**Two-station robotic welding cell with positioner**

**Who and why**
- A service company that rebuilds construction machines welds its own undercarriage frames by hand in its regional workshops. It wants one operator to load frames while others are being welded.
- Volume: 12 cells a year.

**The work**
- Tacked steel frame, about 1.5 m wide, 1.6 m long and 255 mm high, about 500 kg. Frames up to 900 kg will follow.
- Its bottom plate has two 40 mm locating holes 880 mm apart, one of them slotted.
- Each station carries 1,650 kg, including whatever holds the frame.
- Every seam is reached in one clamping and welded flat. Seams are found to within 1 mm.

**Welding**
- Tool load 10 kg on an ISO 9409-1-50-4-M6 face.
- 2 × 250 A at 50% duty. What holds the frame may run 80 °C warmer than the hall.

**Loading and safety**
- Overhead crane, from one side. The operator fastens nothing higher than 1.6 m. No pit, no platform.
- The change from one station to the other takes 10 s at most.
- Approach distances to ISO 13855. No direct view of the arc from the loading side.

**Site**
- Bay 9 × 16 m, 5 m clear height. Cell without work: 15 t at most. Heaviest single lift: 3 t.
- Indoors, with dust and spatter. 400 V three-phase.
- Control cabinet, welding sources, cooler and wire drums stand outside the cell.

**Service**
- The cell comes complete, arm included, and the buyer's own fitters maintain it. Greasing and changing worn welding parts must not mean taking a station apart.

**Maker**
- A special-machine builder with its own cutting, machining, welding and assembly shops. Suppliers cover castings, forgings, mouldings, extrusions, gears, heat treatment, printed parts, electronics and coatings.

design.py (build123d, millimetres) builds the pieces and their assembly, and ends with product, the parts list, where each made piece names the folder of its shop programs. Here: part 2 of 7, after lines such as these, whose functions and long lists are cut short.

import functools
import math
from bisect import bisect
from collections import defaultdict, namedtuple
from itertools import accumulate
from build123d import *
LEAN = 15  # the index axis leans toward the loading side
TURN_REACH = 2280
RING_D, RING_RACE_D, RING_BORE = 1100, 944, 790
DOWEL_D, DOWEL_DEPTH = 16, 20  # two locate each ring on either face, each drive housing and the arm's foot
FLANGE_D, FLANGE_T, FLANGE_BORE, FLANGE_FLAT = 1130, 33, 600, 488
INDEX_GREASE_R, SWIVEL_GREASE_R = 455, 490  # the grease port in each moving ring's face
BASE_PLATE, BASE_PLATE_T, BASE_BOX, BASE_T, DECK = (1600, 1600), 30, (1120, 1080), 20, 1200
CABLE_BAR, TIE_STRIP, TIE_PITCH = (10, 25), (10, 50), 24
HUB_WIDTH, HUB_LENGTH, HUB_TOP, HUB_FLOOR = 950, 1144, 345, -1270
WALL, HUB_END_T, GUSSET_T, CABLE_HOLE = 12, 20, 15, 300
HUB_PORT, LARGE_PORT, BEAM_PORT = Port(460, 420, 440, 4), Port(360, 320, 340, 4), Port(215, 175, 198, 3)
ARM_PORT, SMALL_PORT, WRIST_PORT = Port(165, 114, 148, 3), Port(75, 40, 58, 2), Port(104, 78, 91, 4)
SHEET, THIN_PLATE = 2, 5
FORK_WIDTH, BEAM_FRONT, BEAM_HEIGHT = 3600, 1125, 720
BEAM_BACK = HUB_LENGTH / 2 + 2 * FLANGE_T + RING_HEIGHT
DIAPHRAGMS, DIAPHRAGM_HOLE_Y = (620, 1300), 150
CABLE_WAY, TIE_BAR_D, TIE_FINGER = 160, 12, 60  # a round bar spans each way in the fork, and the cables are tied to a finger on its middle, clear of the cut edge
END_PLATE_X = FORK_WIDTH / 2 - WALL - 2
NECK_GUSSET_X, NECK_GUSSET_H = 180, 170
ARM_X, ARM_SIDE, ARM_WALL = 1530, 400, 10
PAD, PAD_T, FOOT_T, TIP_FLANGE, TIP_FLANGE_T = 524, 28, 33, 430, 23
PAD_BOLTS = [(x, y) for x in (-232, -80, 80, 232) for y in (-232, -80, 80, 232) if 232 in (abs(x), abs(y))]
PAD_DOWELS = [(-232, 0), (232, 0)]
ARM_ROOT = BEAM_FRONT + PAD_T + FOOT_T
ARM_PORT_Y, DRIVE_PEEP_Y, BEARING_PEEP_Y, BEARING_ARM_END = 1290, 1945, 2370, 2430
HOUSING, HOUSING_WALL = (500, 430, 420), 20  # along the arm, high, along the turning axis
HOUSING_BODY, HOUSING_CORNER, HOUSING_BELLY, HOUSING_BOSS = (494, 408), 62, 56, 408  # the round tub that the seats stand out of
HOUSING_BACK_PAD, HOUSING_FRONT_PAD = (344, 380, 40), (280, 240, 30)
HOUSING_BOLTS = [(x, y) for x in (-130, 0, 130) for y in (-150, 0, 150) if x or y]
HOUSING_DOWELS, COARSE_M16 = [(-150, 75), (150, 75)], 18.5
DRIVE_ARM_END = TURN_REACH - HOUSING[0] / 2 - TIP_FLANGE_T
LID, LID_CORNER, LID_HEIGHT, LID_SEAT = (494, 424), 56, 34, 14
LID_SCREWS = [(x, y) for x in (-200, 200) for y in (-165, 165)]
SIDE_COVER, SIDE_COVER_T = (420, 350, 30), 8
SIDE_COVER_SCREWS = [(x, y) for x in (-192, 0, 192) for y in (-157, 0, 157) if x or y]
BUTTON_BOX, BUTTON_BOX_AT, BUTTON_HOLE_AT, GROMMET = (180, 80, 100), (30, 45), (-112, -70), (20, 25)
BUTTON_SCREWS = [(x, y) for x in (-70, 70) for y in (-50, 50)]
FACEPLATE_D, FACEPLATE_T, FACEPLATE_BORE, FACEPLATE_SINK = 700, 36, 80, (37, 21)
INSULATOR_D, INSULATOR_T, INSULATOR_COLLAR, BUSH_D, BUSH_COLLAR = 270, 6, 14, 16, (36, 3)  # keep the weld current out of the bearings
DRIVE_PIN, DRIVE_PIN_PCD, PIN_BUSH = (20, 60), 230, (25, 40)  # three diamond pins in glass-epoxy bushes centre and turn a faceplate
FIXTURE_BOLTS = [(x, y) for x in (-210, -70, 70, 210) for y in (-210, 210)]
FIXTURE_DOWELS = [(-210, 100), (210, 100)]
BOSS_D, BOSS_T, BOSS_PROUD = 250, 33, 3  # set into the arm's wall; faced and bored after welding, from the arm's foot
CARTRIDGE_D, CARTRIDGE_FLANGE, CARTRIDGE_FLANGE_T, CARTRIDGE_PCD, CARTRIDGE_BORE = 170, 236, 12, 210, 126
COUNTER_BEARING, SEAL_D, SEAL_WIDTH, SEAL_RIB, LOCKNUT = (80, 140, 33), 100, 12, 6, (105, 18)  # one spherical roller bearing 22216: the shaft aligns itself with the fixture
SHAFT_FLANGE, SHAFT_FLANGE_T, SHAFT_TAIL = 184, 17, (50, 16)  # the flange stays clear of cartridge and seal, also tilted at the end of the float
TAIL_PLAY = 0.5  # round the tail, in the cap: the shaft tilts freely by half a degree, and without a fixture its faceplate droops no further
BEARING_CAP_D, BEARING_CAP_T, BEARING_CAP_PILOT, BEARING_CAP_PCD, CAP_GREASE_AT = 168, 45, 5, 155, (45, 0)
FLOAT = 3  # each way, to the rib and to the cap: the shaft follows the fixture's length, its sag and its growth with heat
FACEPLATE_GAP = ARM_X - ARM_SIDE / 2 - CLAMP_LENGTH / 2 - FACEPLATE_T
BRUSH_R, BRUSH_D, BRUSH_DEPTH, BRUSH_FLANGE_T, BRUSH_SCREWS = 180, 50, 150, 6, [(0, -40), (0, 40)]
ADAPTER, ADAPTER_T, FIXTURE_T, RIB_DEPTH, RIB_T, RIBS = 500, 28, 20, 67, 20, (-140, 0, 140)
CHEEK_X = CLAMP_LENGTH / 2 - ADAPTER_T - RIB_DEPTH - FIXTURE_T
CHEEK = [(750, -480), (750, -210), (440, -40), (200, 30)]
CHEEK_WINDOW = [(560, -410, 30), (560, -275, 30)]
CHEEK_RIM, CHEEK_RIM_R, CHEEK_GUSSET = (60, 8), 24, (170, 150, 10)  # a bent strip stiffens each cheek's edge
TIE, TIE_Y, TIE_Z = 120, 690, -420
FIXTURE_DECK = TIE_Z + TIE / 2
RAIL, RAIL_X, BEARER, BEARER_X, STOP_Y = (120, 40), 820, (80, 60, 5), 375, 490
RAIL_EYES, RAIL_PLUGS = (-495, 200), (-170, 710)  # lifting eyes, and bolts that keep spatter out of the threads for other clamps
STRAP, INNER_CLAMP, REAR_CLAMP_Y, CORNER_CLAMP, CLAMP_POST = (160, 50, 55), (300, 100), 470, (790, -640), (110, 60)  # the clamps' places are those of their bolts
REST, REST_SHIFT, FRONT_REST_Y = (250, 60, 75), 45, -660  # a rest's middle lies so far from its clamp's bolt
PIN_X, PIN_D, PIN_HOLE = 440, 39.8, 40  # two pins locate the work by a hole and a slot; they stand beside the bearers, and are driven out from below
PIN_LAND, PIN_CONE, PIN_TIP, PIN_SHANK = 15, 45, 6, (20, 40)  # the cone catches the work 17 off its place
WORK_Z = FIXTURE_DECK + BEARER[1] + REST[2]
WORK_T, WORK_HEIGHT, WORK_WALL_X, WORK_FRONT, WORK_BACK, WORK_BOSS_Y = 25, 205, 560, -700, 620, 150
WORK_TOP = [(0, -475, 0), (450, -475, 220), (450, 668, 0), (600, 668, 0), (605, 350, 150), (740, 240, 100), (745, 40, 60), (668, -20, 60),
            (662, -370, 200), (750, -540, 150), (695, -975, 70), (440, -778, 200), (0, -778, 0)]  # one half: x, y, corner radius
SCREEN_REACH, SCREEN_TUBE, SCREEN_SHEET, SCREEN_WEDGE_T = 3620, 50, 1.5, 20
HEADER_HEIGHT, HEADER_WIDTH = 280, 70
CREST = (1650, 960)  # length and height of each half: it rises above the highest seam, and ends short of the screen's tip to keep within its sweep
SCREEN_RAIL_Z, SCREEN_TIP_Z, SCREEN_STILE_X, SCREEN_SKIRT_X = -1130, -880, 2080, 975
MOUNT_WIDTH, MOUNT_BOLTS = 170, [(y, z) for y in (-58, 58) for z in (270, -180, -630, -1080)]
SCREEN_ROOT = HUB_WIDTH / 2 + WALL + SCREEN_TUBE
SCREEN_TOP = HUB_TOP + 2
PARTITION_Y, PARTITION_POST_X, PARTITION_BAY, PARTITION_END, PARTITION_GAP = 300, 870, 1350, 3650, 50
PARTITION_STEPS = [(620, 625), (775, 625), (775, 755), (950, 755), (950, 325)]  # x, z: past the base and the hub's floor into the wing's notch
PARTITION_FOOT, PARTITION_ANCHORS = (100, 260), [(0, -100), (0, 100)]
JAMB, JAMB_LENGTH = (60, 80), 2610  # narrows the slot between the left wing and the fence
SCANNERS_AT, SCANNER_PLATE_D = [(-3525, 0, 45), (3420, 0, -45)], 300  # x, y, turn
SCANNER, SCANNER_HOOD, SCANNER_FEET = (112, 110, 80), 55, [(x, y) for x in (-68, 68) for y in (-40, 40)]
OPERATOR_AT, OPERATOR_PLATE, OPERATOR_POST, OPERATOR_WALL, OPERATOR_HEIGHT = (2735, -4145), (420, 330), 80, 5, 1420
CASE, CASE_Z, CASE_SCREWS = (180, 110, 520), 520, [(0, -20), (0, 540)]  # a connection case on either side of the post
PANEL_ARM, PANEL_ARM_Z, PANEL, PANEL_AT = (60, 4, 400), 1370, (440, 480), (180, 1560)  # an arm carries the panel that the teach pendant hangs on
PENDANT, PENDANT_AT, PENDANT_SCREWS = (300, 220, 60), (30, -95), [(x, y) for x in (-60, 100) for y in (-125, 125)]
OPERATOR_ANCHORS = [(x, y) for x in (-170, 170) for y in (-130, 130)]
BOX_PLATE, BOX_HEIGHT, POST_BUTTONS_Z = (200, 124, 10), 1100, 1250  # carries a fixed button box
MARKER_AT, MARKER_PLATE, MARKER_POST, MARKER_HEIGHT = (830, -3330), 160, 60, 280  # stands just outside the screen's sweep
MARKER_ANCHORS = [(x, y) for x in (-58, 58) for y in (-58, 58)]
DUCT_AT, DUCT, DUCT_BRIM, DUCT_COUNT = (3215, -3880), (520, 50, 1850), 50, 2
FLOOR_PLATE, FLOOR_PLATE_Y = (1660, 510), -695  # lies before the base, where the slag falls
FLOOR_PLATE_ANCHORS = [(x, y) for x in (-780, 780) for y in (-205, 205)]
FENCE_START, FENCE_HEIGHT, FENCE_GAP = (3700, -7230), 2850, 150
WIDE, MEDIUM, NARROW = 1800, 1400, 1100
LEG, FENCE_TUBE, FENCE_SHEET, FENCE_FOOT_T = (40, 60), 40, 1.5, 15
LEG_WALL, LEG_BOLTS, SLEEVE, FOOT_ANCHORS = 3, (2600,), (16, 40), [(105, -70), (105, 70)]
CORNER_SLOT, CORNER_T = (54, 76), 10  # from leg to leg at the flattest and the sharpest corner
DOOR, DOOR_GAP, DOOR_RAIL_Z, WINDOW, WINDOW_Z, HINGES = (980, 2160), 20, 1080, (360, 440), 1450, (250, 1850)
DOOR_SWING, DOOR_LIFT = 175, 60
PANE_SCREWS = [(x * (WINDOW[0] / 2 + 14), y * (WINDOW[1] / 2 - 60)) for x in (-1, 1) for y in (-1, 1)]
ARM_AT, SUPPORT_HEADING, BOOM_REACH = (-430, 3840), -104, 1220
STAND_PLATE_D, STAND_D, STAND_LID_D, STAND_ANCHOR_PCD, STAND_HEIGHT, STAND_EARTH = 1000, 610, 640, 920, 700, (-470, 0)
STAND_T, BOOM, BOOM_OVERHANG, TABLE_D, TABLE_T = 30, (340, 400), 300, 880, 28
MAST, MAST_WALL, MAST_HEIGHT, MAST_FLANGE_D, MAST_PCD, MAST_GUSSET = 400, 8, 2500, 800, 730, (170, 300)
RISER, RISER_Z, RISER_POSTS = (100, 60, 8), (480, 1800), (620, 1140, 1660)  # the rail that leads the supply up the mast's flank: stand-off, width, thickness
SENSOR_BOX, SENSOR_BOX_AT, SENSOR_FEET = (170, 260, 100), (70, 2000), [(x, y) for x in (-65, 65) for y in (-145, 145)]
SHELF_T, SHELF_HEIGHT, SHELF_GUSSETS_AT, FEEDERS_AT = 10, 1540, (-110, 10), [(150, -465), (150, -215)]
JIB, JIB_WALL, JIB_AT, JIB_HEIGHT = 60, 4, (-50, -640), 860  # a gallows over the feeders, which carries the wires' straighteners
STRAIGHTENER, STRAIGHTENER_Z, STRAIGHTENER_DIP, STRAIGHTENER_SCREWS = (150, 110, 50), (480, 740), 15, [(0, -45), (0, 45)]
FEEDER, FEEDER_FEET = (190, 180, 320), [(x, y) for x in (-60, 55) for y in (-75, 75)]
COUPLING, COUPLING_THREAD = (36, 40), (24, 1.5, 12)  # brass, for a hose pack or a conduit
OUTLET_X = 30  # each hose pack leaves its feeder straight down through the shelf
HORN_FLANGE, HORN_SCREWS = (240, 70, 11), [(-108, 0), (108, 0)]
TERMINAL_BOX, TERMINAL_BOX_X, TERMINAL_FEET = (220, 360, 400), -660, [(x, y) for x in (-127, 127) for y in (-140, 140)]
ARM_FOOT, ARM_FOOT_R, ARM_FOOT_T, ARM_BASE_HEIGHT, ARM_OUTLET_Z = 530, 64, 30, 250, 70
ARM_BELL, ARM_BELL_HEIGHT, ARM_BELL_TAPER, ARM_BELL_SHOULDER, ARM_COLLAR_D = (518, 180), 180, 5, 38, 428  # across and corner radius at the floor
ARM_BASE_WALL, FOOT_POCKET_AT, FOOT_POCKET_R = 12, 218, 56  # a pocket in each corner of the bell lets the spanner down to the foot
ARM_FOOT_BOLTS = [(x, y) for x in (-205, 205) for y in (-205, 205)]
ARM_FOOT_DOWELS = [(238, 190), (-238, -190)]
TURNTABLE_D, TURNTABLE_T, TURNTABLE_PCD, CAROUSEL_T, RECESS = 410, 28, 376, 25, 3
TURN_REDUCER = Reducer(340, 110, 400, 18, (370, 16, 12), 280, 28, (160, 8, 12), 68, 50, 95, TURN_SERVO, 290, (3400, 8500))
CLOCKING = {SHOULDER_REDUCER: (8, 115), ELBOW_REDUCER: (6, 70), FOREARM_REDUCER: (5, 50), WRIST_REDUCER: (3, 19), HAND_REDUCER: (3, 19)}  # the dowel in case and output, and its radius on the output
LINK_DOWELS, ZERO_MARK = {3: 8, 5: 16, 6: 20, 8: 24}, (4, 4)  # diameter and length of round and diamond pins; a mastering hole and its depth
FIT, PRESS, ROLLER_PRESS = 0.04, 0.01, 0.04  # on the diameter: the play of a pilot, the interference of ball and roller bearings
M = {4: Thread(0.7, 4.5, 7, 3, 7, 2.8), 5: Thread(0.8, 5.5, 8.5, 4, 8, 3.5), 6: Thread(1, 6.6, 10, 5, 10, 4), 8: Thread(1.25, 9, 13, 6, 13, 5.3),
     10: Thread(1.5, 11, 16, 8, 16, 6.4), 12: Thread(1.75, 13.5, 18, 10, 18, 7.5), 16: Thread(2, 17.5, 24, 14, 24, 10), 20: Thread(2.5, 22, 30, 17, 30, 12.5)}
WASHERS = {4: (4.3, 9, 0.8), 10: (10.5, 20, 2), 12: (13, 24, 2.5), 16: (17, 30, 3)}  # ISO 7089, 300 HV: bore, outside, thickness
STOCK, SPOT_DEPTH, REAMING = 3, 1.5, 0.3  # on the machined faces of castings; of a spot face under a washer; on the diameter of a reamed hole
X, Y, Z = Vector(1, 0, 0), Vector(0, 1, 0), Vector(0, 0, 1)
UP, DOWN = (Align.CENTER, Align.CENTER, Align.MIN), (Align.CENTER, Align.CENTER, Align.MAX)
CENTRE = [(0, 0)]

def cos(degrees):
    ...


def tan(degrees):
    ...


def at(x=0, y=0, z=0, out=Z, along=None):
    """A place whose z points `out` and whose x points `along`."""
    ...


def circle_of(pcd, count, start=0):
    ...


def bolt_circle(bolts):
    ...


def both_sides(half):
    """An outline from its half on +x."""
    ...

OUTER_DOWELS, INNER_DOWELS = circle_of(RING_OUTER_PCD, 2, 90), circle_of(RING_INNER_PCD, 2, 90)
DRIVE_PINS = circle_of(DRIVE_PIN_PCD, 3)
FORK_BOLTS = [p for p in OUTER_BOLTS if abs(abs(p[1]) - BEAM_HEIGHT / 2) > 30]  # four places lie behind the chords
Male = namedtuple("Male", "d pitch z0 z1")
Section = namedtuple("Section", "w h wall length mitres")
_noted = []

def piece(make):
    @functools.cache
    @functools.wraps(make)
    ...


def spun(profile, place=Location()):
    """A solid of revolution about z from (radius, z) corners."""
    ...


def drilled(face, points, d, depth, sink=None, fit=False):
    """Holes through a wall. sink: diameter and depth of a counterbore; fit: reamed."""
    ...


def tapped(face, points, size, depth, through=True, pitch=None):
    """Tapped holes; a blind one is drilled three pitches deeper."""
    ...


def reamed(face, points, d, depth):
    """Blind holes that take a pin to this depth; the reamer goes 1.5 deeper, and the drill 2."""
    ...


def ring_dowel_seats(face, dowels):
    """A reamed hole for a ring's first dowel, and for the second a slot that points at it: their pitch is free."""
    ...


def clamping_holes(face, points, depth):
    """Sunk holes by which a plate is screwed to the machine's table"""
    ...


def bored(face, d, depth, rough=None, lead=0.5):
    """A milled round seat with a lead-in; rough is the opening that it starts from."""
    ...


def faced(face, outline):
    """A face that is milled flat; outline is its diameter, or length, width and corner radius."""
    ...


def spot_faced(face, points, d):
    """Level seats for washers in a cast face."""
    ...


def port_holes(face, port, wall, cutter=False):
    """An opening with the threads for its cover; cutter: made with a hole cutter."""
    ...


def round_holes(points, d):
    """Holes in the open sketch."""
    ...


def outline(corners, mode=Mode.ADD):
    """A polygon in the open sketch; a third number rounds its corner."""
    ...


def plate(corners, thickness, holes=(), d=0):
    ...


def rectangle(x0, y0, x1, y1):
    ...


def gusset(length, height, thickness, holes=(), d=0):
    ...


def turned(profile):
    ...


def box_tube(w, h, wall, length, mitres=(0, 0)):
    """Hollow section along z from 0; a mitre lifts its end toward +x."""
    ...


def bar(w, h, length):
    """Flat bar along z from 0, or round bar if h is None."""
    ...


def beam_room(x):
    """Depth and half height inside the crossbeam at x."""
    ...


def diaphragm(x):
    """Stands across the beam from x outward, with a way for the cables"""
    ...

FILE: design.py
@piece
def make_inner_diaphragm():
    return diaphragm(DIAPHRAGMS[0])


@piece
def make_outer_diaphragm():
    return diaphragm(DIAPHRAGMS[1])


@piece
def make_beam_end():
    depth, half = beam_room(END_PLATE_X + WALL)
    with BuildPart() as part:
        add(plate(rectangle(0, -half, depth, half), WALL))
        port_holes(at(depth / 2, 0, WALL), BEAM_PORT, WALL)
    return part.part


@piece
def make_beam_cable_bar():
    return bar(*CABLE_BAR, BEAM_FRONT - WALL + SWIVEL_TIES[1] + 8)


@piece
def make_fork_flange():
    """Drawn with its machined back up."""
    top = at(z=FLANGE_T)
    with BuildPart() as part:
        with BuildSketch():
            Circle(FLANGE_D / 2)
            with Locations(Rot(0, 0, -45) * Pos(FLANGE_D / 2, 0)):
                RectangleRounded(110, 50, 10)  # cam for the zero switch
            round_holes(CENTRE, FLANGE_BORE)
        extrude(amount=FLANGE_T)
        clamping_holes(top, circle_of(RING_BORE - 60, 6), FLANGE_T)
        faced(top, FLANGE_D + 120)
        drilled(top, FORK_BOLTS, M[20].clear, FLANGE_T)
        ring_dowel_seats(top * Rot(0, 0, 90), OUTER_DOWELS)
        tapped(top, [(0, SWIVEL_GREASE_R)], 10, FLANGE_T, pitch=1)
    return part.part


@piece
def make_neck_gusset():
    return gusset(BEAM_FRONT - BEAM_BACK - 5, NECK_GUSSET_H, GUSSET_T, [(215, 42)], 36)


def joint_plate(side, thickness, cable_way=None):
    """A square plate with a cable way, milled on top."""
    with BuildPart() as part:
        with BuildSketch():
            RectangleRounded(side, side, 10)
            round_holes(CENTRE, cable_way or side - 220)
        extrude(amount=thickness)
        clamping_holes(at(z=thickness), circle_of(side - 170, 4, 22.5), thickness)
        faced(at(z=thickness), (side, side, 0))
    return part.part


@piece
def make_arm_pad():
    with BuildPart() as part:
        add(joint_plate(PAD, PAD_T))
        tapped(at(z=PAD_T), PAD_BOLTS, 20, PAD_T)
        drilled(at(z=PAD_T), PAD_DOWELS, 16, PAD_T, fit=True)
    return part.part


# =====================================================================================================================
# Fork arms

@piece
def make_arm_foot():
    with BuildPart() as part:
        add(joint_plate(PAD, FOOT_T))
        drilled(at(z=FOOT_T), PAD_BOLTS, M[20].clear, FOOT_T)
        drilled(at(z=FOOT_T), PAD_DOWELS, 16, FOOT_T, fit=True)
    return part.part


def arm_ports(side, peep):
    """On an arm's tube, which runs along z with +y on top."""
    half, z = ARM_SIDE / 2, ARM_PORT_Y - ARM_ROOT
    port, y = (SMALL_PORT, peep) if side < 0 else (ARM_PORT, TURN_REACH - BRUSH_R)
    return [(ARM_PORT, at(0, half, z, Y)), (ARM_PORT, at(side * half, 0, z, X * side)), (SMALL_PORT, at(0, half, peep - ARM_ROOT, Y)), (port, at(side * half, 0, y - ARM_ROOT, X * side))]


COUNTER_FACE = at(-ARM_SIDE / 2, 0, TURN_REACH - ARM_ROOT, -X, -Z)


@piece
def make_drive_arm():
    with BuildPart() as part:
        add(box_tube(ARM_SIDE, ARM_SIDE, ARM_WALL, DRIVE_ARM_END - ARM_ROOT))
        for port, place in arm_ports(-1, DRIVE_PEEP_Y):
            port_holes(place, port, ARM_WALL, cutter=True)
    return part.part


@piece
def make_bearing_arm():
    with BuildPart() as part:
        add(box_tube(ARM_SIDE, ARM_SIDE, ARM_WALL, BEARING_ARM_END - ARM_ROOT))
        for port, place in arm_ports(1, BEARING_PEEP_Y):
            port_holes(place, port, ARM_WALL, cutter=True)
        drilled(COUNTER_FACE, CENTRE, BOSS_D, ARM_WALL)
        drilled(COUNTER_FACE, [(BRUSH_R, 0)], BRUSH_D + 1, ARM_WALL)
        tapped(COUNTER_FACE * Pos(BRUSH_R, 0), BRUSH_SCREWS, 6, ARM_WALL)
    return part.part


@piece
def make_bearing_boss():
    top = at(z=BOSS_T)
    with BuildPart() as part:
        Cylinder(BOSS_D / 2, BOSS_T, align=UP)
        clamping_holes(top, circle_of(CARTRIDGE_PCD, 4, 22.5), BOSS_T)
        faced(top, BOSS_D)
        bored(top, CARTRIDGE_D, BOSS_T)
        tapped(top, circle_of(CARTRIDGE_PCD, 8), 10, 22, through=False)
    return part.part


def tube_cap(w, h, wall):
    """Covers half the wall, which leaves a corner for the weld."""
    with BuildPart() as part:
        with BuildSketch():
            RectangleRounded(w - wall, h - wall, 1.5 * wall)
        extrude(amount=ARM_WALL)
    return part.part


@piece
def make_arm_cap():
    return tube_cap(ARM_SIDE, ARM_SIDE, ARM_WALL)


@piece
def make_tip_flange():
    with BuildPart() as part:
        add(joint_plate(TIP_FLANGE, TIP_FLANGE_T, CABLE_WAY))
        tapped(at(z=TIP_FLANGE_T), HOUSING_BOLTS, 16, TIP_FLANGE_T)
        drilled(at(z=TIP_FLANGE_T), HOUSING_DOWELS, DOWEL_D, TIP_FLANGE_T, fit=True)
    return part.part


# The housing's z is the turning axis, with 0 at its inner face; +x points to the arm and +y up.
HOUSING_TOP = at(0, HOUSING[1] / 2, -HOUSING[2] / 2, Y)
HOUSING_BACK = at(HOUSING[0] / 2, 0, -HOUSING[2] / 2, X, -Z)
HOUSING_INSIDE = HOUSING_BACK * at(z=-HOUSING_WALL, out=-Z)
HOUSING_FRONT = at(-HOUSING[0] / 2, 0, -HOUSING[2] / 2, -X, Z)
HOUSING_SIDE = at(0, 0, -HOUSING[2], -Z)
HOUSING_WAY = 140


def cast_pad(face, shape, depth):
    """Stands out of a wall, with draft both ways from its middle."""
    (wide, high, corner), draft = shape, shape[1] / 2 * tan(2)
    with BuildSketch(Plane(face)) as pad:
        outline(both_sides([(wide / 2, -high / 2, corner), (wide / 2 + draft, 0), (wide / 2, high / 2, corner)]))
    return extrude(pad.sketch, amount=-depth, mode=Mode.PRIVATE)


@functools.cache
def drive_housing_casting():
    """Outer body and the room inside."""
    length, height, width = HOUSING
    with BuildPart() as skin:
        with BuildSketch(Plane.XZ):
            with Locations((0, -width / 2)):
                RectangleRounded(*HOUSING_BODY, HOUSING_CORNER)
        extrude(amount=height / 2, both=True, taper=1)
        fillet(skin.edges().group_by(Axis.Y)[0], HOUSING_BELLY)
        Cylinder(HOUSING_BOSS / 2, 44, align=DOWN)
        add([cast_pad(HOUSING_BACK, HOUSING_BACK_PAD, 30), cast_pad(HOUSING_FRONT, HOUSING_FRONT_PAD, 16), cast_pad(HOUSING_SIDE, SIDE_COVER, 32)])
    with BuildPart() as room:
        with Locations((0, 0, -HOUSING_WALL - 14)):
            Box(length - 2 * HOUSING_WALL, height - 2 * HOUSING_WALL, width - 2 * HOUSING_WALL - 20, align=DOWN)
        fillet(room.edges(), 30)
        with BuildSketch(Plane(HOUSING_TOP)):
            RectangleRounded(380, 310, 40)
        with BuildSketch(Plane(HOUSING_SIDE)):
            RectangleRounded(350, 280, 40)
        with BuildSketch(Plane(HOUSING_BACK)):
            Circle(HOUSING_WAY / 2)
        with BuildSketch():
            Circle(TURN_REDUCER.body / 2 - STOCK)
        extrude(amount=2 * HOUSING_WALL, both=True)
    return skin.part, room.part


def casting(bodies):
    skin, room = bodies
    add(skin)
    add(room, mode=Mode.SUBTRACT)


@piece
def make_drive_housing():
    draft = HOUSING[1] / 2 * tan(1)
    with BuildPart() as part:
        casting(drive_housing_casting())
        for face, shape in ((HOUSING_SIDE, SIDE_COVER), (at(), HOUSING_BOSS), (HOUSING_BACK, HOUSING_BACK_PAD), (HOUSING_FRONT, HOUSING_FRONT_PAD),
                            (HOUSING_TOP, (*(size - 2 * draft for size in HOUSING_BODY), HOUSING_CORNER - draft))):
            faced(face, shape)
        bored(at(), TURN_REDUCER.body, HOUSING_WALL + 15)
        tapped(at(), bolt_circle(TURN_REDUCER.bolts), 12, 25, through=False)
        tapped(HOUSING_TOP, LID_SCREWS, 8, 13, through=False)
        tapped(HOUSING_SIDE, SIDE_COVER_SCREWS, 6, 13, through=False)
        drilled(HOUSING_BACK, HOUSING_BOLTS, COARSE_M16, HOUSING_WALL)
        spot_faced(HOUSING_INSIDE, HOUSING_BOLTS, WASHERS[16][1] + 1)
        drilled(HOUSING_BACK, HOUSING_DOWELS, DOWEL_D, HOUSING_WALL + 10, fit=True)
        tapped(HOUSING_FRONT * Pos(*BUTTON_BOX_AT), BUTTON_SCREWS, 5, 13, through=False)
        drilled(HOUSING_FRONT, [BUTTON_HOLE_AT], GROMMET[1], HOUSING_WALL)
    return part.part


LID_CROWN = (155, 145, 5)  # the raised middle: its radii below and above, and its height
LID_WALLS = (10, 8)  # round the crown, which feeds it, and in it


@functools.cache
def housing_lid_casting():
    with BuildPart() as skin:
        with BuildSketch():
            RectangleRounded(*LID, LID_CORNER)
        extrude(amount=LID_HEIGHT, taper=8)
        fillet(skin.edges().group_by(Axis.Z)[-1], 30)
        with Locations((0, 0, LID_HEIGHT)):
            Cone(*LID_CROWN, align=UP)
        with Locations(*((1.08 * x, 1.08 * y, LID_SEAT) for x, y in LID_SCREWS)):
            Cone(46, 50, LID_HEIGHT, align=UP, mode=Mode.SUBTRACT)
    with BuildPart() as room:
        with BuildSketch(Plane.XY.offset(-10)):
            RectangleRounded(LID[0] - 44, LID[1] - 44, 165)
        extrude(amount=10 + LID_HEIGHT - LID_WALLS[0], taper=8)
        fillet(room.edges().group_by(Axis.Z)[-1], 16)
        with Locations((0, 0, LID_HEIGHT - LID_WALLS[0])):
            Cone(*LID_CROWN[:2], LID_CROWN[2] + LID_WALLS[0] - LID_WALLS[1], align=UP)
    return skin.part, room.part


@piece
def make_housing_lid():
    with BuildPart() as part:
        casting(housing_lid_casting())
        faced(at(out=-Z), (*LID, LID_CORNER))
        drilled(at(out=-Z), LID_SCREWS, M[8].clear, LID_SEAT)
    return part.part


@piece
def make_housing_cover():
    with BuildPart() as part:
        with BuildSketch():
            RectangleRounded(*SIDE_COVER)
            round_holes(SIDE_COVER_SCREWS, M[6].clear)
        extrude(amount=SIDE_COVER_T)
    return part.part


@piece
def make_faceplate():
    top, back = at(z=FACEPLATE_T), at(out=-Z)
    with BuildPart() as part:
        Cylinder(FACEPLATE_D / 2, FACEPLATE_T, align=UP)
        for face, start in ((back, 20), (top, 0)):
            clamping_holes(face, circle_of(540, 4, start), FACEPLATE_T)
            faced(face, FACEPLATE_D)
        bored(top, FACEPLATE_BORE, FACEPLATE_T)
        drilled(top, bolt_circle(TURN_REDUCER.output_bolts), BUSH_D, FACEPLATE_T, sink=FACEPLATE_SINK)
        drilled(top, DRIVE_PINS, PIN_BUSH[0], FACEPLATE_T, fit=True)
        tapped(top, FIXTURE_BOLTS, 20, FACEPLATE_T)
        drilled(top, FIXTURE_DOWELS, DOWEL_D, FACEPLATE_T, fit=True)
        tapped(top, circle_of(FACEPLATE_D - 56, 24, 7.5), 16, FACEPLATE_T)
    return part.part


SHAFT_SHOULDER = CARTRIDGE_FLANGE_T - SEAL_WIDTH - SEAL_RIB - FLOAT
NUT_SEAT = SHAFT_SHOULDER - COUNTER_BEARING[2]
CARTRIDGE_END, THREAD_END = NUT_SEAT - FLOAT - BEARING_CAP_PILOT, NUT_SEAT - LOCKNUT[1] - 3
SHAFT_END, SHAFT_FACE = THREAD_END - SHAFT_TAIL[1], FACEPLATE_GAP - BOSS_PROUD - INSULATOR_T
BEARING_CAP_SCREWS = circle_of(BEARING_CAP_PCD, 4, 45)


def cartridge_profile():
    """The seal goes in from the front, the bearing from behind."""
    seat, body, flange, bore, top = (COUNTER_BEARING[1] + 2 * FIT) / 2, (CARTRIDGE_D - 0.1) / 2, CARTRIDGE_FLANGE / 2, CARTRIDGE_BORE / 2, CARTRIDGE_FLANGE_T
    rib, end = top - SEAL_WIDTH, CARTRIDGE_END
    outside = [(body - 1, end), (body, end + 1), (body, 0), (flange, 0), (flange, top - 1), (flange - 1, top)]
    inside = [(seat + 1, end), (seat, end + 1), (seat, rib - SEAL_RIB), (bore, rib - SEAL_RIB), (bore, rib), (seat, rib), (seat, top - 1), (seat + 1, top)]
    return outside, inside


def lathe_body(profile):
    """From the outside and the inside of a turned piece, both with z rising."""
    outside, inside = profile
    add(turned([*outside, *(inside[::-1] or [(0, outside[-1][1]), (0, outside[0][1])])]))


@piece
def make_bearing_cartridge():
    with BuildPart() as part:
        lathe_body(cartridge_profile())
        drilled(at(z=CARTRIDGE_FLANGE_T), circle_of(CARTRIDGE_PCD, 8), M[10].clear, CARTRIDGE_FLANGE_T)
        tapped(at(z=CARTRIDGE_END, out=-Z), BEARING_CAP_SCREWS, 6, 14, through=False)
    return part.part


def bearing_cap_profile():
    """Smaller than the boss's bore, which it passes first; its pilot centres it in the cartridge."""
    rim, pilot, top = BEARING_CAP_D / 2, (COUNTER_BEARING[1] - FIT) / 2, BEARING_CAP_PILOT
    return [(rim - 3, -BEARING_CAP_T), (rim, 5 - BEARING_CAP_T), (rim, 0), (pilot, 0), (pilot, top - 1), (pilot - 1, top)], []


@piece
def make_bearing_cap():
    """Ends the outer ring's float and the shaft's tilt, and takes the grease cartridge."""
    floor, bottom = (end - FLOAT - 2 - CARTRIDGE_END for end in (THREAD_END, SHAFT_END))
    back = at(z=-BEARING_CAP_T, out=-Z)
    with BuildPart() as part:
        lathe_body(bearing_cap_profile())
        bored(at(z=BEARING_CAP_PILOT), CARTRIDGE_BORE, BEARING_CAP_PILOT - floor, rough=0)
        bored(at(z=floor), SHAFT_TAIL[0] + 2 * TAIL_PLAY, floor - bottom, rough=0)
        drilled(back, BEARING_CAP_SCREWS, M[6].clear, BEARING_CAP_T)
        tapped(back, [CAP_GREASE_AT], 10, BEARING_CAP_T + floor, pitch=1)
    return part.part


def counter_shaft_profile(grinding=0.0):
    tail, thread, flange, pilot = SHAFT_TAIL[0] / 2, COUNTER_BEARING[0] / 2, SHAFT_FLANGE / 2, (TURN_REDUCER.pilot - FIT) / 2
    seat, land = (d / 2 + grinding for d in (COUNTER_BEARING[0] + ROLLER_PRESS, SEAL_D))
    back, top = SHAFT_FACE - SHAFT_FLANGE_T, SHAFT_FACE + 10
    return [(tail - 1, SHAFT_END), (tail, SHAFT_END + 1), (tail, THREAD_END), (thread - 2, THREAD_END), (thread, THREAD_END + 2), (thread, NUT_SEAT + 1),
            (seat, NUT_SEAT + 3), (seat, SHAFT_SHOULDER), (SEAL_D / 2 - 1, SHAFT_SHOULDER), (land, SHAFT_SHOULDER + 2 + 2 * grinding), (land, back),
            (flange, back), (flange, SHAFT_FACE), (pilot, SHAFT_FACE), (pilot, top - 1), (pilot - 1, top)], []


@piece
def make_counter_shaft():
    with BuildPart() as part:
        lathe_body(counter_shaft_profile())
        _noted.append(Male(COUNTER_BEARING[0], 2, THREAD_END, NUT_SEAT + 1))
        tapped(at(z=SHAFT_FACE), bolt_circle(TURN_REDUCER.output_bolts), 12, SHAFT_FLANGE_T)
    return part.part


def insulator_profile():
    rim, collar, bore, top = INSULATOR_D / 2, (FACEPLATE_BORE - FIT) / 2, TURN_REDUCER.pilot / 2, INSULATOR_T + INSULATOR_COLLAR
    return [(rim, 0), (rim, INSULATOR_T), (collar, INSULATOR_T), (collar, top - 1), (collar - 1, top)], [(bore + 0.5, 0), (bore, 0.5), (bore, 12), (20, 12), (20, top)]


@piece
def make_insulating_disc():
    """Lies under a faceplate and centres it on its pilot"""
    with BuildPart() as part:
        lathe_body(insulator_profile())
        drilled(at(z=INSULATOR_T), bolt_circle(TURN_REDUCER.output_bolts), BUSH_D, INSULATOR_T)
        drilled(at(z=INSULATOR_T), DRIVE_PINS, PIN_BUSH[0] + 1, INSULATOR_T)
    return part.part


# =====================================================================================================================
# Fixture, and the undercarriage frame that is welded in it

@piece
def make_fixture_adapter():
    with BuildPart() as part:
        with BuildSketch():
            RectangleRounded(ADAPTER, ADAPTER, 40)
            round_holes(CENTRE, FACEPLATE_BORE)
        extrude(amount=ADAPTER_T)
        clamping_holes(at(z=ADAPTER_T), circle_of(ADAPTER - 170, 4, 45), ADAPTER_T)
        faced(at(z=ADAPTER_T), (ADAPTER, ADAPTER, 0))
        drilled(at(z=ADAPTER_T), FIXTURE_BOLTS, M[20].clear, ADAPTER_T)
        drilled(at(z=ADAPTER_T), FIXTURE_DOWELS, DOWEL_D, ADAPTER_T, fit=True)
    return part.part


@piece
def make_fixture_rib():
    half = ADAPTER / 2 - 10
    return plate([(0, -half), (RIB_DEPTH, -half), (RIB_DEPTH, half), (RIB_DEPTH - 15, half), (0, CHEEK[-1][1])], RIB_T)


def cheek_plate(foot):
    """In the open sketch, down to the height `foot`."""
    outline(both_sides([(CHEEK[0][0], foot), *((*p, CHEEK_RIM_R) for p in CHEEK[1:])]))


@piece
def make_fixture_cheek():
    with BuildPart() as part:
        with BuildSketch():
            cheek_plate(CHEEK[0][1])
            outline(both_sides(CHEEK_WINDOW), Mode.SUBTRACT)
            round_holes([p for p in FIXTURE_BOLTS if p[1] < 0], 50)
        extrude(amount=FIXTURE_T)
    return part.part


@piece
def make_cheek_rim():
    """Follows the cheek's edge from tie to tie; it lies on its back."""
    (wide, t), (half, foot), crown = CHEEK_RIM, CHEEK[0], CHEEK[-1][1]
    with BuildPart() as part:
        with BuildSketch(Plane((0, 0, crown), x_dir=X, z_dir=Y)):
            cheek_plate(foot)
            offset(amount=-t, mode=Mode.SUBTRACT)
            outline(rectangle(-half - t, foot - t, half + t, FIXTURE_DECK), Mode.SUBTRACT)
        extrude(amount=wide)
    return part.part


@piece
def make_cheek_gusset():
    return gusset(*CHEEK_GUSSET)


@piece
def make_fixture_tie():
    return box_tube(TIE, TIE, 6, 2 * CHEEK_X)

@piece
def make_fixture_rail():
    half = TIE_Y + TIE / 2
    with BuildPart() as part:
        add(bar(*RAIL, 2 * half))
        tapped(at(0, RAIL[1] / 2, half, Y), [(0, y) for y in RAIL_EYES + RAIL_PLUGS], 20, RAIL[1])
    return part.part


@piece
def make_fixture_bearer():
    return box_tube(*BEARER, 2 * TIE_Y + TIE)


@piece
def make_fixture_rest():
    with BuildPart() as part:
        add(bar(*REST))
        tapped(at(z=REST[2]), [(-REST_SHIFT, 0)], 20, 35, through=False)
        drilled(at(z=REST[2]), [(PIN_X - INNER_CLAMP[0] - REST_SHIFT, 0)], PIN_SHANK[0], REST[2], fit=True)
    return part.part


TOP_PLATE_Z = WORK_Z + WORK_T + WORK_HEIGHT
CLAMP_POST_HEIGHT = TOP_PLATE_Z - FIXTURE_DECK - RAIL[1]


@piece
def make_clamp_post():
    """Stands on a rail, and brings a corner clamp up to the work's top plate."""
    with BuildPart() as part:
        add(bar(*CLAMP_POST, CLAMP_POST_HEIGHT))
        tapped(at(z=CLAMP_POST_HEIGHT), [(CORNER_CLAMP[0] - RAIL_X, 0)], 20, 35, through=False)
    return part.part


def locating_pin_profile(grinding=0.0):
    shank, land, foot = (PIN_SHANK[0] + 3 * PRESS) / 2 + grinding, PIN_D / 2 + grinding, -PIN_SHANK[1]
    rise = PIN_CONE / (PIN_D - PIN_TIP) * 2
    return [(PIN_SHANK[0] / 2 - 1, foot), (shank, foot + 2 + 2 * grinding), (shank, 0), (land, 0), (land, PIN_LAND - rise * grinding), (PIN_TIP / 2, PIN_LAND + PIN_CONE)], []


@piece
def make_locating_pin():
    """Hardened; its shoulder stands on the rest and takes the blow of a frame that lands on it."""
    with BuildPart() as part:
        lathe_body(locating_pin_profile())
    return part.part


@piece
def make_fixture_stop():
    return box_tube(BEARER[1], BEARER[1], BEARER[2], 2 * BEARER_X - BEARER[0])


def strap_outline():
    half, thick = STRAP[0] / 2, STRAP[2]
    return [(-half, WORK_T), (half - 20, WORK_T), (half - 20, 0), (half, 0), (half, WORK_T + thick), (50 - half, WORK_T + thick), (-half, WORK_T + 22)]


@piece
def make_clamp_strap():
    """Cut on its side: the nose bears on the work, the heel on the rest."""
    with BuildPart() as part:
        add(plate(strap_outline(), STRAP[1]))
        drilled(at(0, WORK_T + STRAP[2], STRAP[1] / 2, Y), CENTRE, M[20].clear, STRAP[2])
    return part.part


@piece
def make_undercarriage_frame():
    """The work, as it comes tacked from the manual welder's booth."""
    edge, front, inside, pin_y = WORK_WALL_X + 30, WORK_FRONT - 20, WORK_WALL_X - GUSSET_T, INNER_CLAMP[1]
    with BuildPart() as part:
        with BuildSketch():
            outline(both_sides([(edge, front), (edge, WORK_BACK), (400, WORK_BACK), (400, 440, 30)]))
            outline([(-330, -600, 60), (330, -600, 60), (330, 250, 20), (0, -40, 130), (-330, 250, 20)], Mode.SUBTRACT)
            round_holes([(0, WORK_BOSS_Y)], 130)
            round_holes([(PIN_X, pin_y)], PIN_HOLE)
            with Locations((-PIN_X, pin_y)):
                SlotCenterToCenter(4, PIN_HOLE, mode=Mode.SUBTRACT)
        extrude(amount=WORK_T)
        add(spun([(65, 0), (110, 0), (110, 26), (106, 30), (69, 30), (65, 26)], Pos(0, WORK_BOSS_Y, WORK_T)))
        with BuildSketch(Plane.XY.offset(WORK_T)):
            outline(both_sides([(inside, WORK_FRONT + GUSSET_T), (inside, WORK_FRONT), (WORK_WALL_X, WORK_FRONT), (WORK_WALL_X, WORK_BACK), (inside, WORK_BACK), (inside, WORK_FRONT + 2 * GUSSET_T)]))
        extrude(amount=WORK_HEIGHT)
        with BuildSketch(Plane.XY.offset(WORK_T + WORK_HEIGHT)):
            outline(both_sides(WORK_TOP))
            round_holes([(0, -652), *both_sides([(667, 120), (667, -565)])], 70)
            round_holes(both_sides([(621, 255), (628, -837)]), 28)
        extrude(amount=WORK_T)
    return part.part


# =====================================================================================================================
# Screen. Its lower edge rises by the carrier's lean, so that it clears the floor on the way round.

def sill(x):
    """Top of the sloping rail at x."""
    return SCREEN_TIP_Z + SCREEN_TUBE / cos(LEAN) - (SCREEN_REACH - x) * tan(LEAN)


def screen_tube(length, mitres=(0, 0)):
    return box_tube(SCREEN_TUBE, SCREEN_TUBE, 4, length, mitres)


def screen_stile(x, top):
    return screen_tube(top - sill(x + SCREEN_TUBE / 2), (LEAN, 0))


@piece
def make_screen_mount():
    return plate(rectangle(-MOUNT_WIDTH / 2, SCREEN_RAIL_Z - SCREEN_TUBE, MOUNT_WIDTH / 2, HUB_TOP - WALL), WALL, MOUNT_BOLTS, M[12].clear)


@piece
def make_screen_post():
    return screen_tube(SCREEN_TOP - SCREEN_RAIL_Z + SCREEN_TUBE)


@piece
def make_screen_top_rail():
    return screen_tube(SCREEN_REACH - SCREEN_ROOT)


@piece
def make_screen_rail():
    return screen_tube(SCREEN_STILE_X - SCREEN_ROOT)


@piece
def make_screen_wedge():
    """Carries the rail on past the middle stile until it runs out on the sill."""
    root, top, bottom = SCREEN_STILE_X + SCREEN_TUBE, SCREEN_RAIL_Z, SCREEN_RAIL_Z - SCREEN_TUBE
    heel, tip = (root + (z - sill(root)) / tan(LEAN) for z in (bottom, top - 6))
    return plate([(root, bottom), (heel, bottom), (tip, sill(tip)), (tip, top), (root, top)], SCREEN_WEDGE_T)


@piece
def make_screen_sill():
    return screen_tube((SCREEN_REACH - SCREEN_SKIRT_X) / cos(LEAN), (LEAN, LEAN))


@piece
def make_screen_middle_stile():
    return screen_stile(SCREEN_STILE_X, SCREEN_TOP - SCREEN_TUBE)


@piece
def make_screen_end_stile():
    return screen_stile(SCREEN_REACH - SCREEN_TUBE, SCREEN_TOP - SCREEN_TUBE)


@piece
def make_screen_skirt_stile():
    return screen_stile(SCREEN_SKIRT_X, SCREEN_RAIL_Z - SCREEN_TUBE)


def screen_field(x0, x1, top):
    return plate([(x0, sill(x0)), (x1, sill(x1)), (x1, top), (x0, top)], SCREEN_SHEET)


@piece
def make_screen_inner_sheet():
    return plate(rectangle(SCREEN_ROOT, SCREEN_RAIL_Z, SCREEN_STILE_X, SCREEN_TOP - SCREEN_TUBE), SCREEN_SHEET)


@piece
def make_screen_outer_sheet():
    return screen_field(SCREEN_STILE_X + SCREEN_TUBE, SCREEN_REACH - SCREEN_TUBE, SCREEN_TOP - SCREEN_TUBE)


@piece
def make_screen_skirt_sheet():
    return screen_field(SCREEN_SKIRT_X + SCREEN_TUBE, SCREEN_STILE_X, SCREEN_RAIL_Z - SCREEN_TUBE)


def header_channel(length, height):
    """Two pairs of them, edge to edge, are the dark header of one wing, and two more its crest."""
    half, leg = height / 2, HEADER_WIDTH / 2
    with BuildPart() as part:
        with BuildSketch(Plane.YZ):
            outline(both_sides([(half, 0, 2 * SHEET), (half, leg), (half - SHEET, leg), (half - SHEET, SHEET, SHEET)]))
        extrude(amount=length)
    return part.part


@piece
def make_screen_header():
    return header_channel(SCREEN_REACH / 2 - 1, HEADER_HEIGHT)


@piece
def make_screen_crest():
    return header_channel(*CREST)


@piece
def make_crest_rib():
    """Stands between the crest's two sheets and keeps them from leaning over"""
    y, z = HEADER_WIDTH / 2 - SHEET, CREST[1] / 2 - 2.5 * SHEET
    return plate(rectangle(-y, -z, y, z), SHEET)


# =====================================================================================================================
# Partition, and what stands on the floor of the loading bay

PARTITION_POSTS = [PARTITION_POST_X + k * PARTITION_BAY for k in range(3)]
SCANNER_ANCHORS = circle_of(SCANNER_PLATE_D - 60, 3, 270)
DUCT_ANCHORS = [(side * (DUCT[0] + DUCT_BRIM) / 2, y) for side in (-1, 1) for y in (200, DUCT[2] - 200)]


def partition_top(x):
    foot, high = PARTITION_STEPS[-1]
    return high + (x - foot) * tan(LEAN)


@piece
def make_partition_sheet():
    return plate([(PARTITION_END, PARTITION_GAP), (PARTITION_STEPS[0][0], PARTITION_GAP), *PARTITION_STEPS, (PARTITION_END, partition_top(PARTITION_END))], SHEET)


@piece
def make_partition_inner_post():
    return fence_tube(PARTITION_STEPS[-2][1] - FENCE_FOOT_T)


@piece
def make_partition_middle_post():
    return fence_tube(partition_top(PARTITION_POSTS[1]) - FENCE_TUBE / cos(LEAN) - FENCE_FOOT_T, (0, LEAN))


@piece
def make_partition_outer_post():
    return fence_tube(partition_top(PARTITION_POSTS[2]) - FENCE_FOOT_T, (0, LEAN))


@piece
def make_partition_rail():
    return fence_tube((2 * PARTITION_BAY - FENCE_TUBE) / cos(LEAN), (LEAN, LEAN))


@piece
def make_partition_tie():
    return fence_tube(PARTITION_BAY - FENCE_TUBE)


@piece
def make_partition_foot():
    x, y = PARTITION_FOOT[0] / 2, PARTITION_FOOT[1] / 2
    return plate([(*p, 15) for p in rectangle(-x, -y, x, y)], FENCE_FOOT_T, PARTITION_ANCHORS, M[12].clear)


@piece
def make_screen_jamb():
    return box_tube(*JAMB, LEG_WALL, JAMB_LENGTH, (LEAN, 0))


@piece
def make_scanner_plate():
    with BuildPart() as part:
        with BuildSketch():
            Circle(SCANNER_PLATE_D / 2)
            round_holes(SCANNER_ANCHORS, M[12].clear)
        extrude(amount=FENCE_FOOT_T)
        tapped(at(z=FENCE_FOOT_T), SCANNER_FEET, 5, FENCE_FOOT_T)
    return part.part


@piece
def make_operator_plate():
    x, y = OPERATOR_PLATE[0] / 2, OPERATOR_PLATE[1] / 2
    return plate([(*p, 10) for p in rectangle(-x, -y, x, y)], FENCE_FOOT_T, OPERATOR_ANCHORS, M[12].clear)


CASE_SEATS = [at(0, side * OPERATOR_POST / 2, CASE_Z, Y * side, X * -side) for side in (1, -1)]


@piece
def make_operator_post():
    with BuildPart() as part:
        add(box_tube(OPERATOR_POST, OPERATOR_POST, OPERATOR_WALL, OPERATOR_HEIGHT))
        for seat in CASE_SEATS:
            tapped(seat, CASE_SCREWS, 6, OPERATOR_WALL)
    return part.part


@piece
def make_panel_arm():
    side, wall, length = PANEL_ARM
    return box_tube(side, side, wall, length)


@piece
def make_pendant_panel():
    with BuildPart() as part:
        with BuildSketch():
            RectangleRounded(*PANEL, 15)
        extrude(amount=THIN_PLATE)
        tapped(at(*PENDANT_AT, THIN_PLATE), PENDANT_SCREWS, 5, THIN_PLATE)
    return part.part


@piece
def make_floor_plate():
    x, y = FLOOR_PLATE[0] / 2, FLOOR_PLATE[1] / 2
    return plate([(*p, 10) for p in rectangle(-x, -y, x, y)], THIN_PLATE, FLOOR_PLATE_ANCHORS, M[8].clear)


@piece
def make_operator_cap():
    return tube_cap(OPERATOR_POST, OPERATOR_POST, OPERATOR_WALL)


@piece
def make_marker_plate():
    half = MARKER_PLATE / 2
    return plate([(*p, 10) for p in rectangle(-half, -half, half, half)], FENCE_FOOT_T, MARKER_ANCHORS, M[12].clear)


@piece
def make_marker_post():
    return box_tube(MARKER_POST, MARKER_POST, LEG_WALL, MARKER_HEIGHT)


@piece
def make_box_plate():
    with BuildPart() as part:
        Box(*BOX_PLATE, align=UP)
        tapped(at(z=BOX_PLATE[2]), BUTTON_SCREWS, 5, BOX_PLATE[2])
    return part.part


@piece
def make_floor_duct():
    """A hat section over the cables to the operator's post; it lies on its back, along y."""
    half, high, t = DUCT[0] / 2, DUCT[1], THIN_PLATE
    with BuildPart() as part:
        with BuildSketch(Plane.XZ):
            outline(both_sides([(half, 0, 2 * t), (half, high - t, t), (half + DUCT_BRIM, high - t), (half + DUCT_BRIM, high), (half - t, high, 2 * t), (half - t, t, t)]))
        extrude(amount=-DUCT[2])
        with Locations(*DUCT_ANCHORS):
            Cylinder(M[8].clear / 2, high, align=UP, mode=Mode.SUBTRACT)
    return part.part


# =====================================================================================================================
# Fence and door

@piece
def make_fence_leg():
    with BuildPart() as part:
        add(box_tube(*LEG, LEG_WALL, FENCE_HEIGHT - FENCE_FOOT_T))
        for x, d in ((LEG[0] / 2, SLEEVE[0] + 0.5), (LEG_WALL - LEG[0] / 2, M[10].clear)):  # a sleeve takes the bolt's pull to the far wall
            drilled(at(x, 0, -FENCE_FOOT_T, X), [(0, z) for z in LEG_BOLTS], d, LEG_WALL)
    return part.part


@piece
def make_fence_foot():
    heel = LEG[1] / 2
    return plate([(0, -heel), (75, -100), (135, -100), (135, 100), (75, 100), (0, heel)], FENCE_FOOT_T, FOOT_ANCHORS, M[12].clear)


@piece
def make_leg_cap():
    """On both legs of a corner"""
    with BuildPart() as part:
        with BuildSketch():
            RectangleRounded(LEG[0] - LEG_WALL, LEG[1] - LEG_WALL, 1.5 * LEG_WALL)
        extrude(amount=CORNER_T)
        tapped(at(z=CORNER_T), CENTRE, 10, CORNER_T)
    return part.part


@piece
def make_corner_strap():
    """Ties the two legs of a corner together"""
    near, far = CORNER_SLOT
    with BuildPart() as part:
        with BuildSketch():
            SlotCenterPoint((far / 2, 0), (far, 0), LEG[0] - 2 * LEG_WALL)
            SlotCenterPoint(((near + far) / 2, 0), (far, 0), M[10].clear, mode=Mode.SUBTRACT)
        extrude(amount=CORNER_T)
    return part.part


def fence_tube(length, mitres=(0, 0)):
    return box_tube(FENCE_TUBE, FENCE_TUBE, 2, length, mitres)


def fence_sheet(width, bottom=FENCE_GAP):
    return plate(rectangle(LEG[0] / 2, bottom + 10, width - LEG[0] / 2, FENCE_HEIGHT - 10), FENCE_SHEET)


@piece
def make_wide_rail():
    return fence_tube(WIDE - 2 * LEG[0])


@piece
def make_medium_rail():
    return fence_tube(MEDIUM - 2 * LEG[0])


@piece
def make_narrow_rail():
    return fence_tube(NARROW - 2 * LEG[0])


@piece
def make_wide_sheet():
    return fence_sheet(WIDE)


@piece
def make_medium_sheet():
    return fence_sheet(MEDIUM)


@piece
def make_narrow_sheet():
    return fence_sheet(NARROW)


@piece
def make_transom_sheet():
    return fence_sheet(NARROW, FENCE_GAP + DOOR[1] + DOOR_LIFT)


@piece
def make_door_stile():
    return fence_tube(DOOR[1])


@piece
def make_door_rail():
    return fence_tube(DOOR[0] - 2 * FENCE_TUBE)


@piece
def make_door_brace():
    """Lies from corner to corner of one of the door's two fields."""
    wide, high, toe = DOOR[0] - 2 * FENCE_TUBE, DOOR_RAIL_Z - 1.5 * FENCE_TUBE, 22
    return plate([(0, 0), (toe, 0), (wide, high - toe), (wide, high), (wide - toe, high), (0, toe)], THIN_PLATE)


HANDLE_SCREWS = [(DOOR[0] - 90, DOOR_RAIL_Z - z) for z in (120, 240)]
LOCK, LOCK_AT, LOCK_SCREWS = (40, 110, 40), (40, 60), [(0, -42), (0, 42)]
TONGUE_PLATE, TONGUE_SCREWS, TONGUE_DEPTH = (60, 80, 10), [(0, -15), (0, 15)], 15


@piece
def make_door_sheet():
    with BuildPart() as part:
        with BuildSketch():
            outline(rectangle(15, 10, DOOR[0] - 15, DOOR[1] - 10))
            round_holes(HANDLE_SCREWS, M[5].clear)
            with Locations((DOOR[0] / 2, WINDOW_Z)):
                RectangleRounded(*WINDOW, 8, mode=Mode.SUBTRACT)
                round_holes(PANE_SCREWS, M[5].clear)
        extrude(amount=FENCE_SHEET)
    return part.part


@piece
def make_door_pane():
    x, y = WINDOW[0] / 2 + 28, WINDOW[1] / 2 + 20
    return plate(rectangle(-x, -y, x, y), 3, PANE_SCREWS, 6)


@piece
def make_door_stop():
    """The door shuts against it, and it carries the guard lock"""
    with BuildPart() as part:
        with BuildSketch():
            outline(rectangle(0, 0, 130, 120))
            with Locations(LOCK_AT):
                RectangleRounded(32, 56, 4, mode=Mode.SUBTRACT)
        extrude(amount=THIN_PLATE)
        tapped(at(*LOCK_AT, THIN_PLATE), LOCK_SCREWS, 5, THIN_PLATE)
    return part.part


@piece
def make_tongue_plate():
    """Carries the lock's tongue on the leaf"""
    with BuildPart() as part:
        Box(*TONGUE_PLATE, align=UP)
        tapped(at(z=TONGUE_PLATE[2]), TONGUE_SCREWS, 5, TONGUE_PLATE[2])
    return part.part


# =====================================================================================================================
# Arm support

def round_plate(d, bore, thickness):
    with BuildPart() as part:
        with BuildSketch():
            Circle(d / 2)
            round_holes(CENTRE, bore)
        extrude(amount=thickness)
    return part.part


STAND_ANCHORS = circle_of(STAND_ANCHOR_PCD, 6, 30)
MAST_BOLTS = circle_of(MAST_PCD, 16, 11.25)
MAST_POST = at(-MAST / 2, 0, RISER_Z[1], -X, Z)
SENSOR_SEAT = at(MAST / 2, *SENSOR_BOX_AT, X)


@piece
def make_stand_plate():
    with BuildPart() as part:
        add(round_plate(STAND_PLATE_D, STAND_D - 100, STAND_T))
        drilled(at(z=STAND_T), STAND_ANCHORS, M[20].clear, STAND_T)
        tapped(at(z=STAND_T), [STAND_EARTH], 10, STAND_T)
    return part.part


@piece
def make_stand_drum():
    _noted.append(Section(STAND_D, None, BASE_T, STAND_HEIGHT, (0, 0)))
    return round_plate(STAND_D, STAND_D - 2 * BASE_T, STAND_HEIGHT)


@piece
def make_stand_lid():
    return round_plate(STAND_LID_D, CABLE_HOLE, STAND_T)


@piece
def make_mast_seat():
    with BuildPart() as part:
        add(round_plate(MAST_FLANGE_D, MAST - 100, STAND_T))
        tapped(at(z=STAND_T), MAST_BOLTS, 20, STAND_T)
    return part.part


@piece
def make_mast_flange():
    with BuildPart() as part:
        add(round_plate(MAST_FLANGE_D, MAST - 100, STAND_T))
        drilled(at(z=STAND_T), MAST_BOLTS, M[20].clear, STAND_T)
    return part.part


@piece
def make_boom():
    """Runs along z from its rear end, with +x on top."""
    with BuildPart() as part:
        add(box_tube(*BOOM, WALL, BOOM_REACH + 2 * BOOM_OVERHANG))
        tapped(at(BOOM[0] / 2, 0, BOOM_REACH + BOOM_OVERHANG + TERMINAL_BOX_X, X, Z), TERMINAL_FEET, 8, WALL)
    return part.part


@piece
def make_boom_cap():
    return tube_cap(*BOOM, WALL)


@piece
def make_arm_table():
    top = at(z=TABLE_T)
    with BuildPart() as part:
        add(round_plate(TABLE_D, CABLE_HOLE, TABLE_T))
        clamping_holes(top, circle_of(ARM_FOOT - 70, 4), TABLE_T)
        faced(top, TABLE_D)
        tapped(top, ARM_FOOT_BOLTS, 20, TABLE_T)
        drilled(top, ARM_FOOT_DOWELS, DOWEL_D, TABLE_T, fit=True)
    return part.part


@piece
def make_mast():
    with BuildPart() as part:
        add(box_tube(MAST, MAST, MAST_WALL, MAST_HEIGHT))
        tapped(MAST_POST, CENTRE, 5, MAST_WALL)
        tapped(SENSOR_SEAT, SENSOR_FEET, 6, MAST_WALL)
    return part.part


@piece
def make_mast_cap():
    return tube_cap(MAST, MAST, MAST_WALL)


@piece
def make_mast_gusset():
    return gusset(*MAST_GUSSET, SHELF_T)


@piece
def make_riser():
    """Flat bar with both ends bent toward the mast; it lies on its back, along x."""
    (high, wide, t), half = RISER, (RISER_Z[1] - RISER_Z[0]) / 2
    with BuildPart() as part:
        with BuildSketch(Plane.XZ):
            outline(both_sides([(half, 0, 3 * t), (half, high), (half - t, high), (half - t, t, 2 * t)]))
        extrude(amount=wide / 2, both=True)
        tapped(at(out=-Z), [(z - sum(RISER_Z) / 2, 0) for z in RISER_POSTS], 5, t)
    return part.part


@piece
def make_feeder_shelf():
    """An open bracket round the mast's corner: a finger under each feeder, and one under the jib's post."""
    (x, outer), (_, inner) = FEEDERS_AT
    tip, half, (post_x, post_y) = x + OUTLET_X + HORN_FLANGE[0] / 2, FEEDER[1] / 2, JIB_AT
    fingers = [corner for y in (inner, outer) for corner in ((x + 75, y + half, 10), (tip, y + 30, 20), (tip, y - 30, 20), (x + 75, y - half, 10))]
    with BuildPart() as part:
        with BuildSketch():
            outline([(0, 30), (MAST_GUSSET[0], 30, 20), (MAST_GUSSET[0], inner + half, 10), *fingers[:4], (x - 20, inner - half, 20), (x - 20, outer + half, 20), *fingers[4:],
                     (x - 70, outer - half, 30), (post_x + 45, post_y - 40, 15), (post_x - 40, post_y - 40, 15), (post_x - 40, post_y + 50, 15), (30, outer - 30, 40), (30, inner - 40, 40), (0, -MAST / 2)])
            round_holes([(x + OUTLET_X, y) for x, y in FEEDERS_AT], COUPLING[0] + 12)
        extrude(amount=SHELF_T)
        for p in FEEDERS_AT:
            tapped(at(*p, SHELF_T), FEEDER_FEET, 8, SHELF_T)
            tapped(at(*p, SHELF_T) * Pos(OUTLET_X, 0), HORN_SCREWS, 6, SHELF_T)
    return part.part


@piece
def make_jib():
    """Along z from the mast's flank, with +x on top."""
    return box_tube(JIB, JIB, JIB_WALL, -JIB_AT[1] - MAST / 2, (0, 45))


STRAIGHTENER_SEATS = [at(0, JIB / 2, z, Y, -X) for z in STRAIGHTENER_Z]


@piece
def make_jib_post():
    """Its +x leads away from the mast, and its +y toward the arm."""
    with BuildPart() as part:
        add(box_tube(JIB, JIB, JIB_WALL, JIB_HEIGHT - JIB / 2, (0, 45)))
        for seat in STRAIGHTENER_SEATS:
            tapped(seat, STRAIGHTENER_SCREWS, 5, JIB_WALL)
    return part.part


# =====================================================================================================================
# Welding arm. Links are drawn with +x forward, +y along the shoulder's axis and +z up, unless said otherwise.

def case_dowel(reducer):
    """Its place and diameter."""
    return [(reducer.bolts[0] / 2, 0)], CLOCKING[reducer][0]


def output_dowel(reducer):
    d, radius = CLOCKING[reducer]
    return [(-radius, 0)], d


def dowel_holes(face, points, d):
    """Blind, for half of a link's dowel."""
    reamed(face, points, d, LINK_DOWELS[d] / 2)


def reducer_seat(face, reducer, depth):
    """Bore, threads and dowel hole for a reducer's case."""
    size = reducer.bolts[2]
    bored(face, reducer.body, depth)
    tapped(face, bolt_circle(reducer.bolts), size, 2 * size + 4, through=False)
    dowel_holes(face, *case_dowel(reducer))


def output_seat(face, reducer, wall, hole, sink=None):
    """Pilot recess, bolt holes and dowel hole for a reducer's output."""
    bored(face, reducer.output, RECESS, rough=hole)
    drilled(face * Pos(0, 0, -RECESS), bolt_circle(reducer.output_bolts), M[reducer.output_bolts[2]].clear, wall - RECESS)
    drilled(face * Pos(0, 0, -RECESS), *output_dowel(reducer), wall - RECESS, fit=True)


def bell(wall, floor, top):
    """The base's skin or, with `wall`, its room, between two heights."""
    (across, corner), inset = ARM_BELL, wall + floor * tan(ARM_BELL_TAPER)
    with BuildPart() as part:
        with BuildSketch(Plane.XY.offset(floor)):
            RectangleRounded(across - 2 * inset, across - 2 * inset, corner - inset)
        extrude(amount=ARM_BELL_HEIGHT - wall - floor, taper=ARM_BELL_TAPER)
        fillet(part.edges().group_by(Axis.Z)[-1], ARM_BELL_SHOULDER - wall)
        with Locations((0, 0, top)):
            Cone(ARM_COLLAR_D / 2 + 4 - wall, ARM_COLLAR_D / 2 - wall, top - ARM_BELL_HEIGHT + 50, align=DOWN)
        with Locations(*((x, y, floor - 1) for x in (-FOOT_POCKET_AT, FOOT_POCKET_AT) for y in (-FOOT_POCKET_AT, FOOT_POCKET_AT))):
            Cone(FOOT_POCKET_R + wall, FOOT_POCKET_R + wall + 14, ARM_BASE_HEIGHT, align=UP, mode=Mode.SUBTRACT)
    return part.part
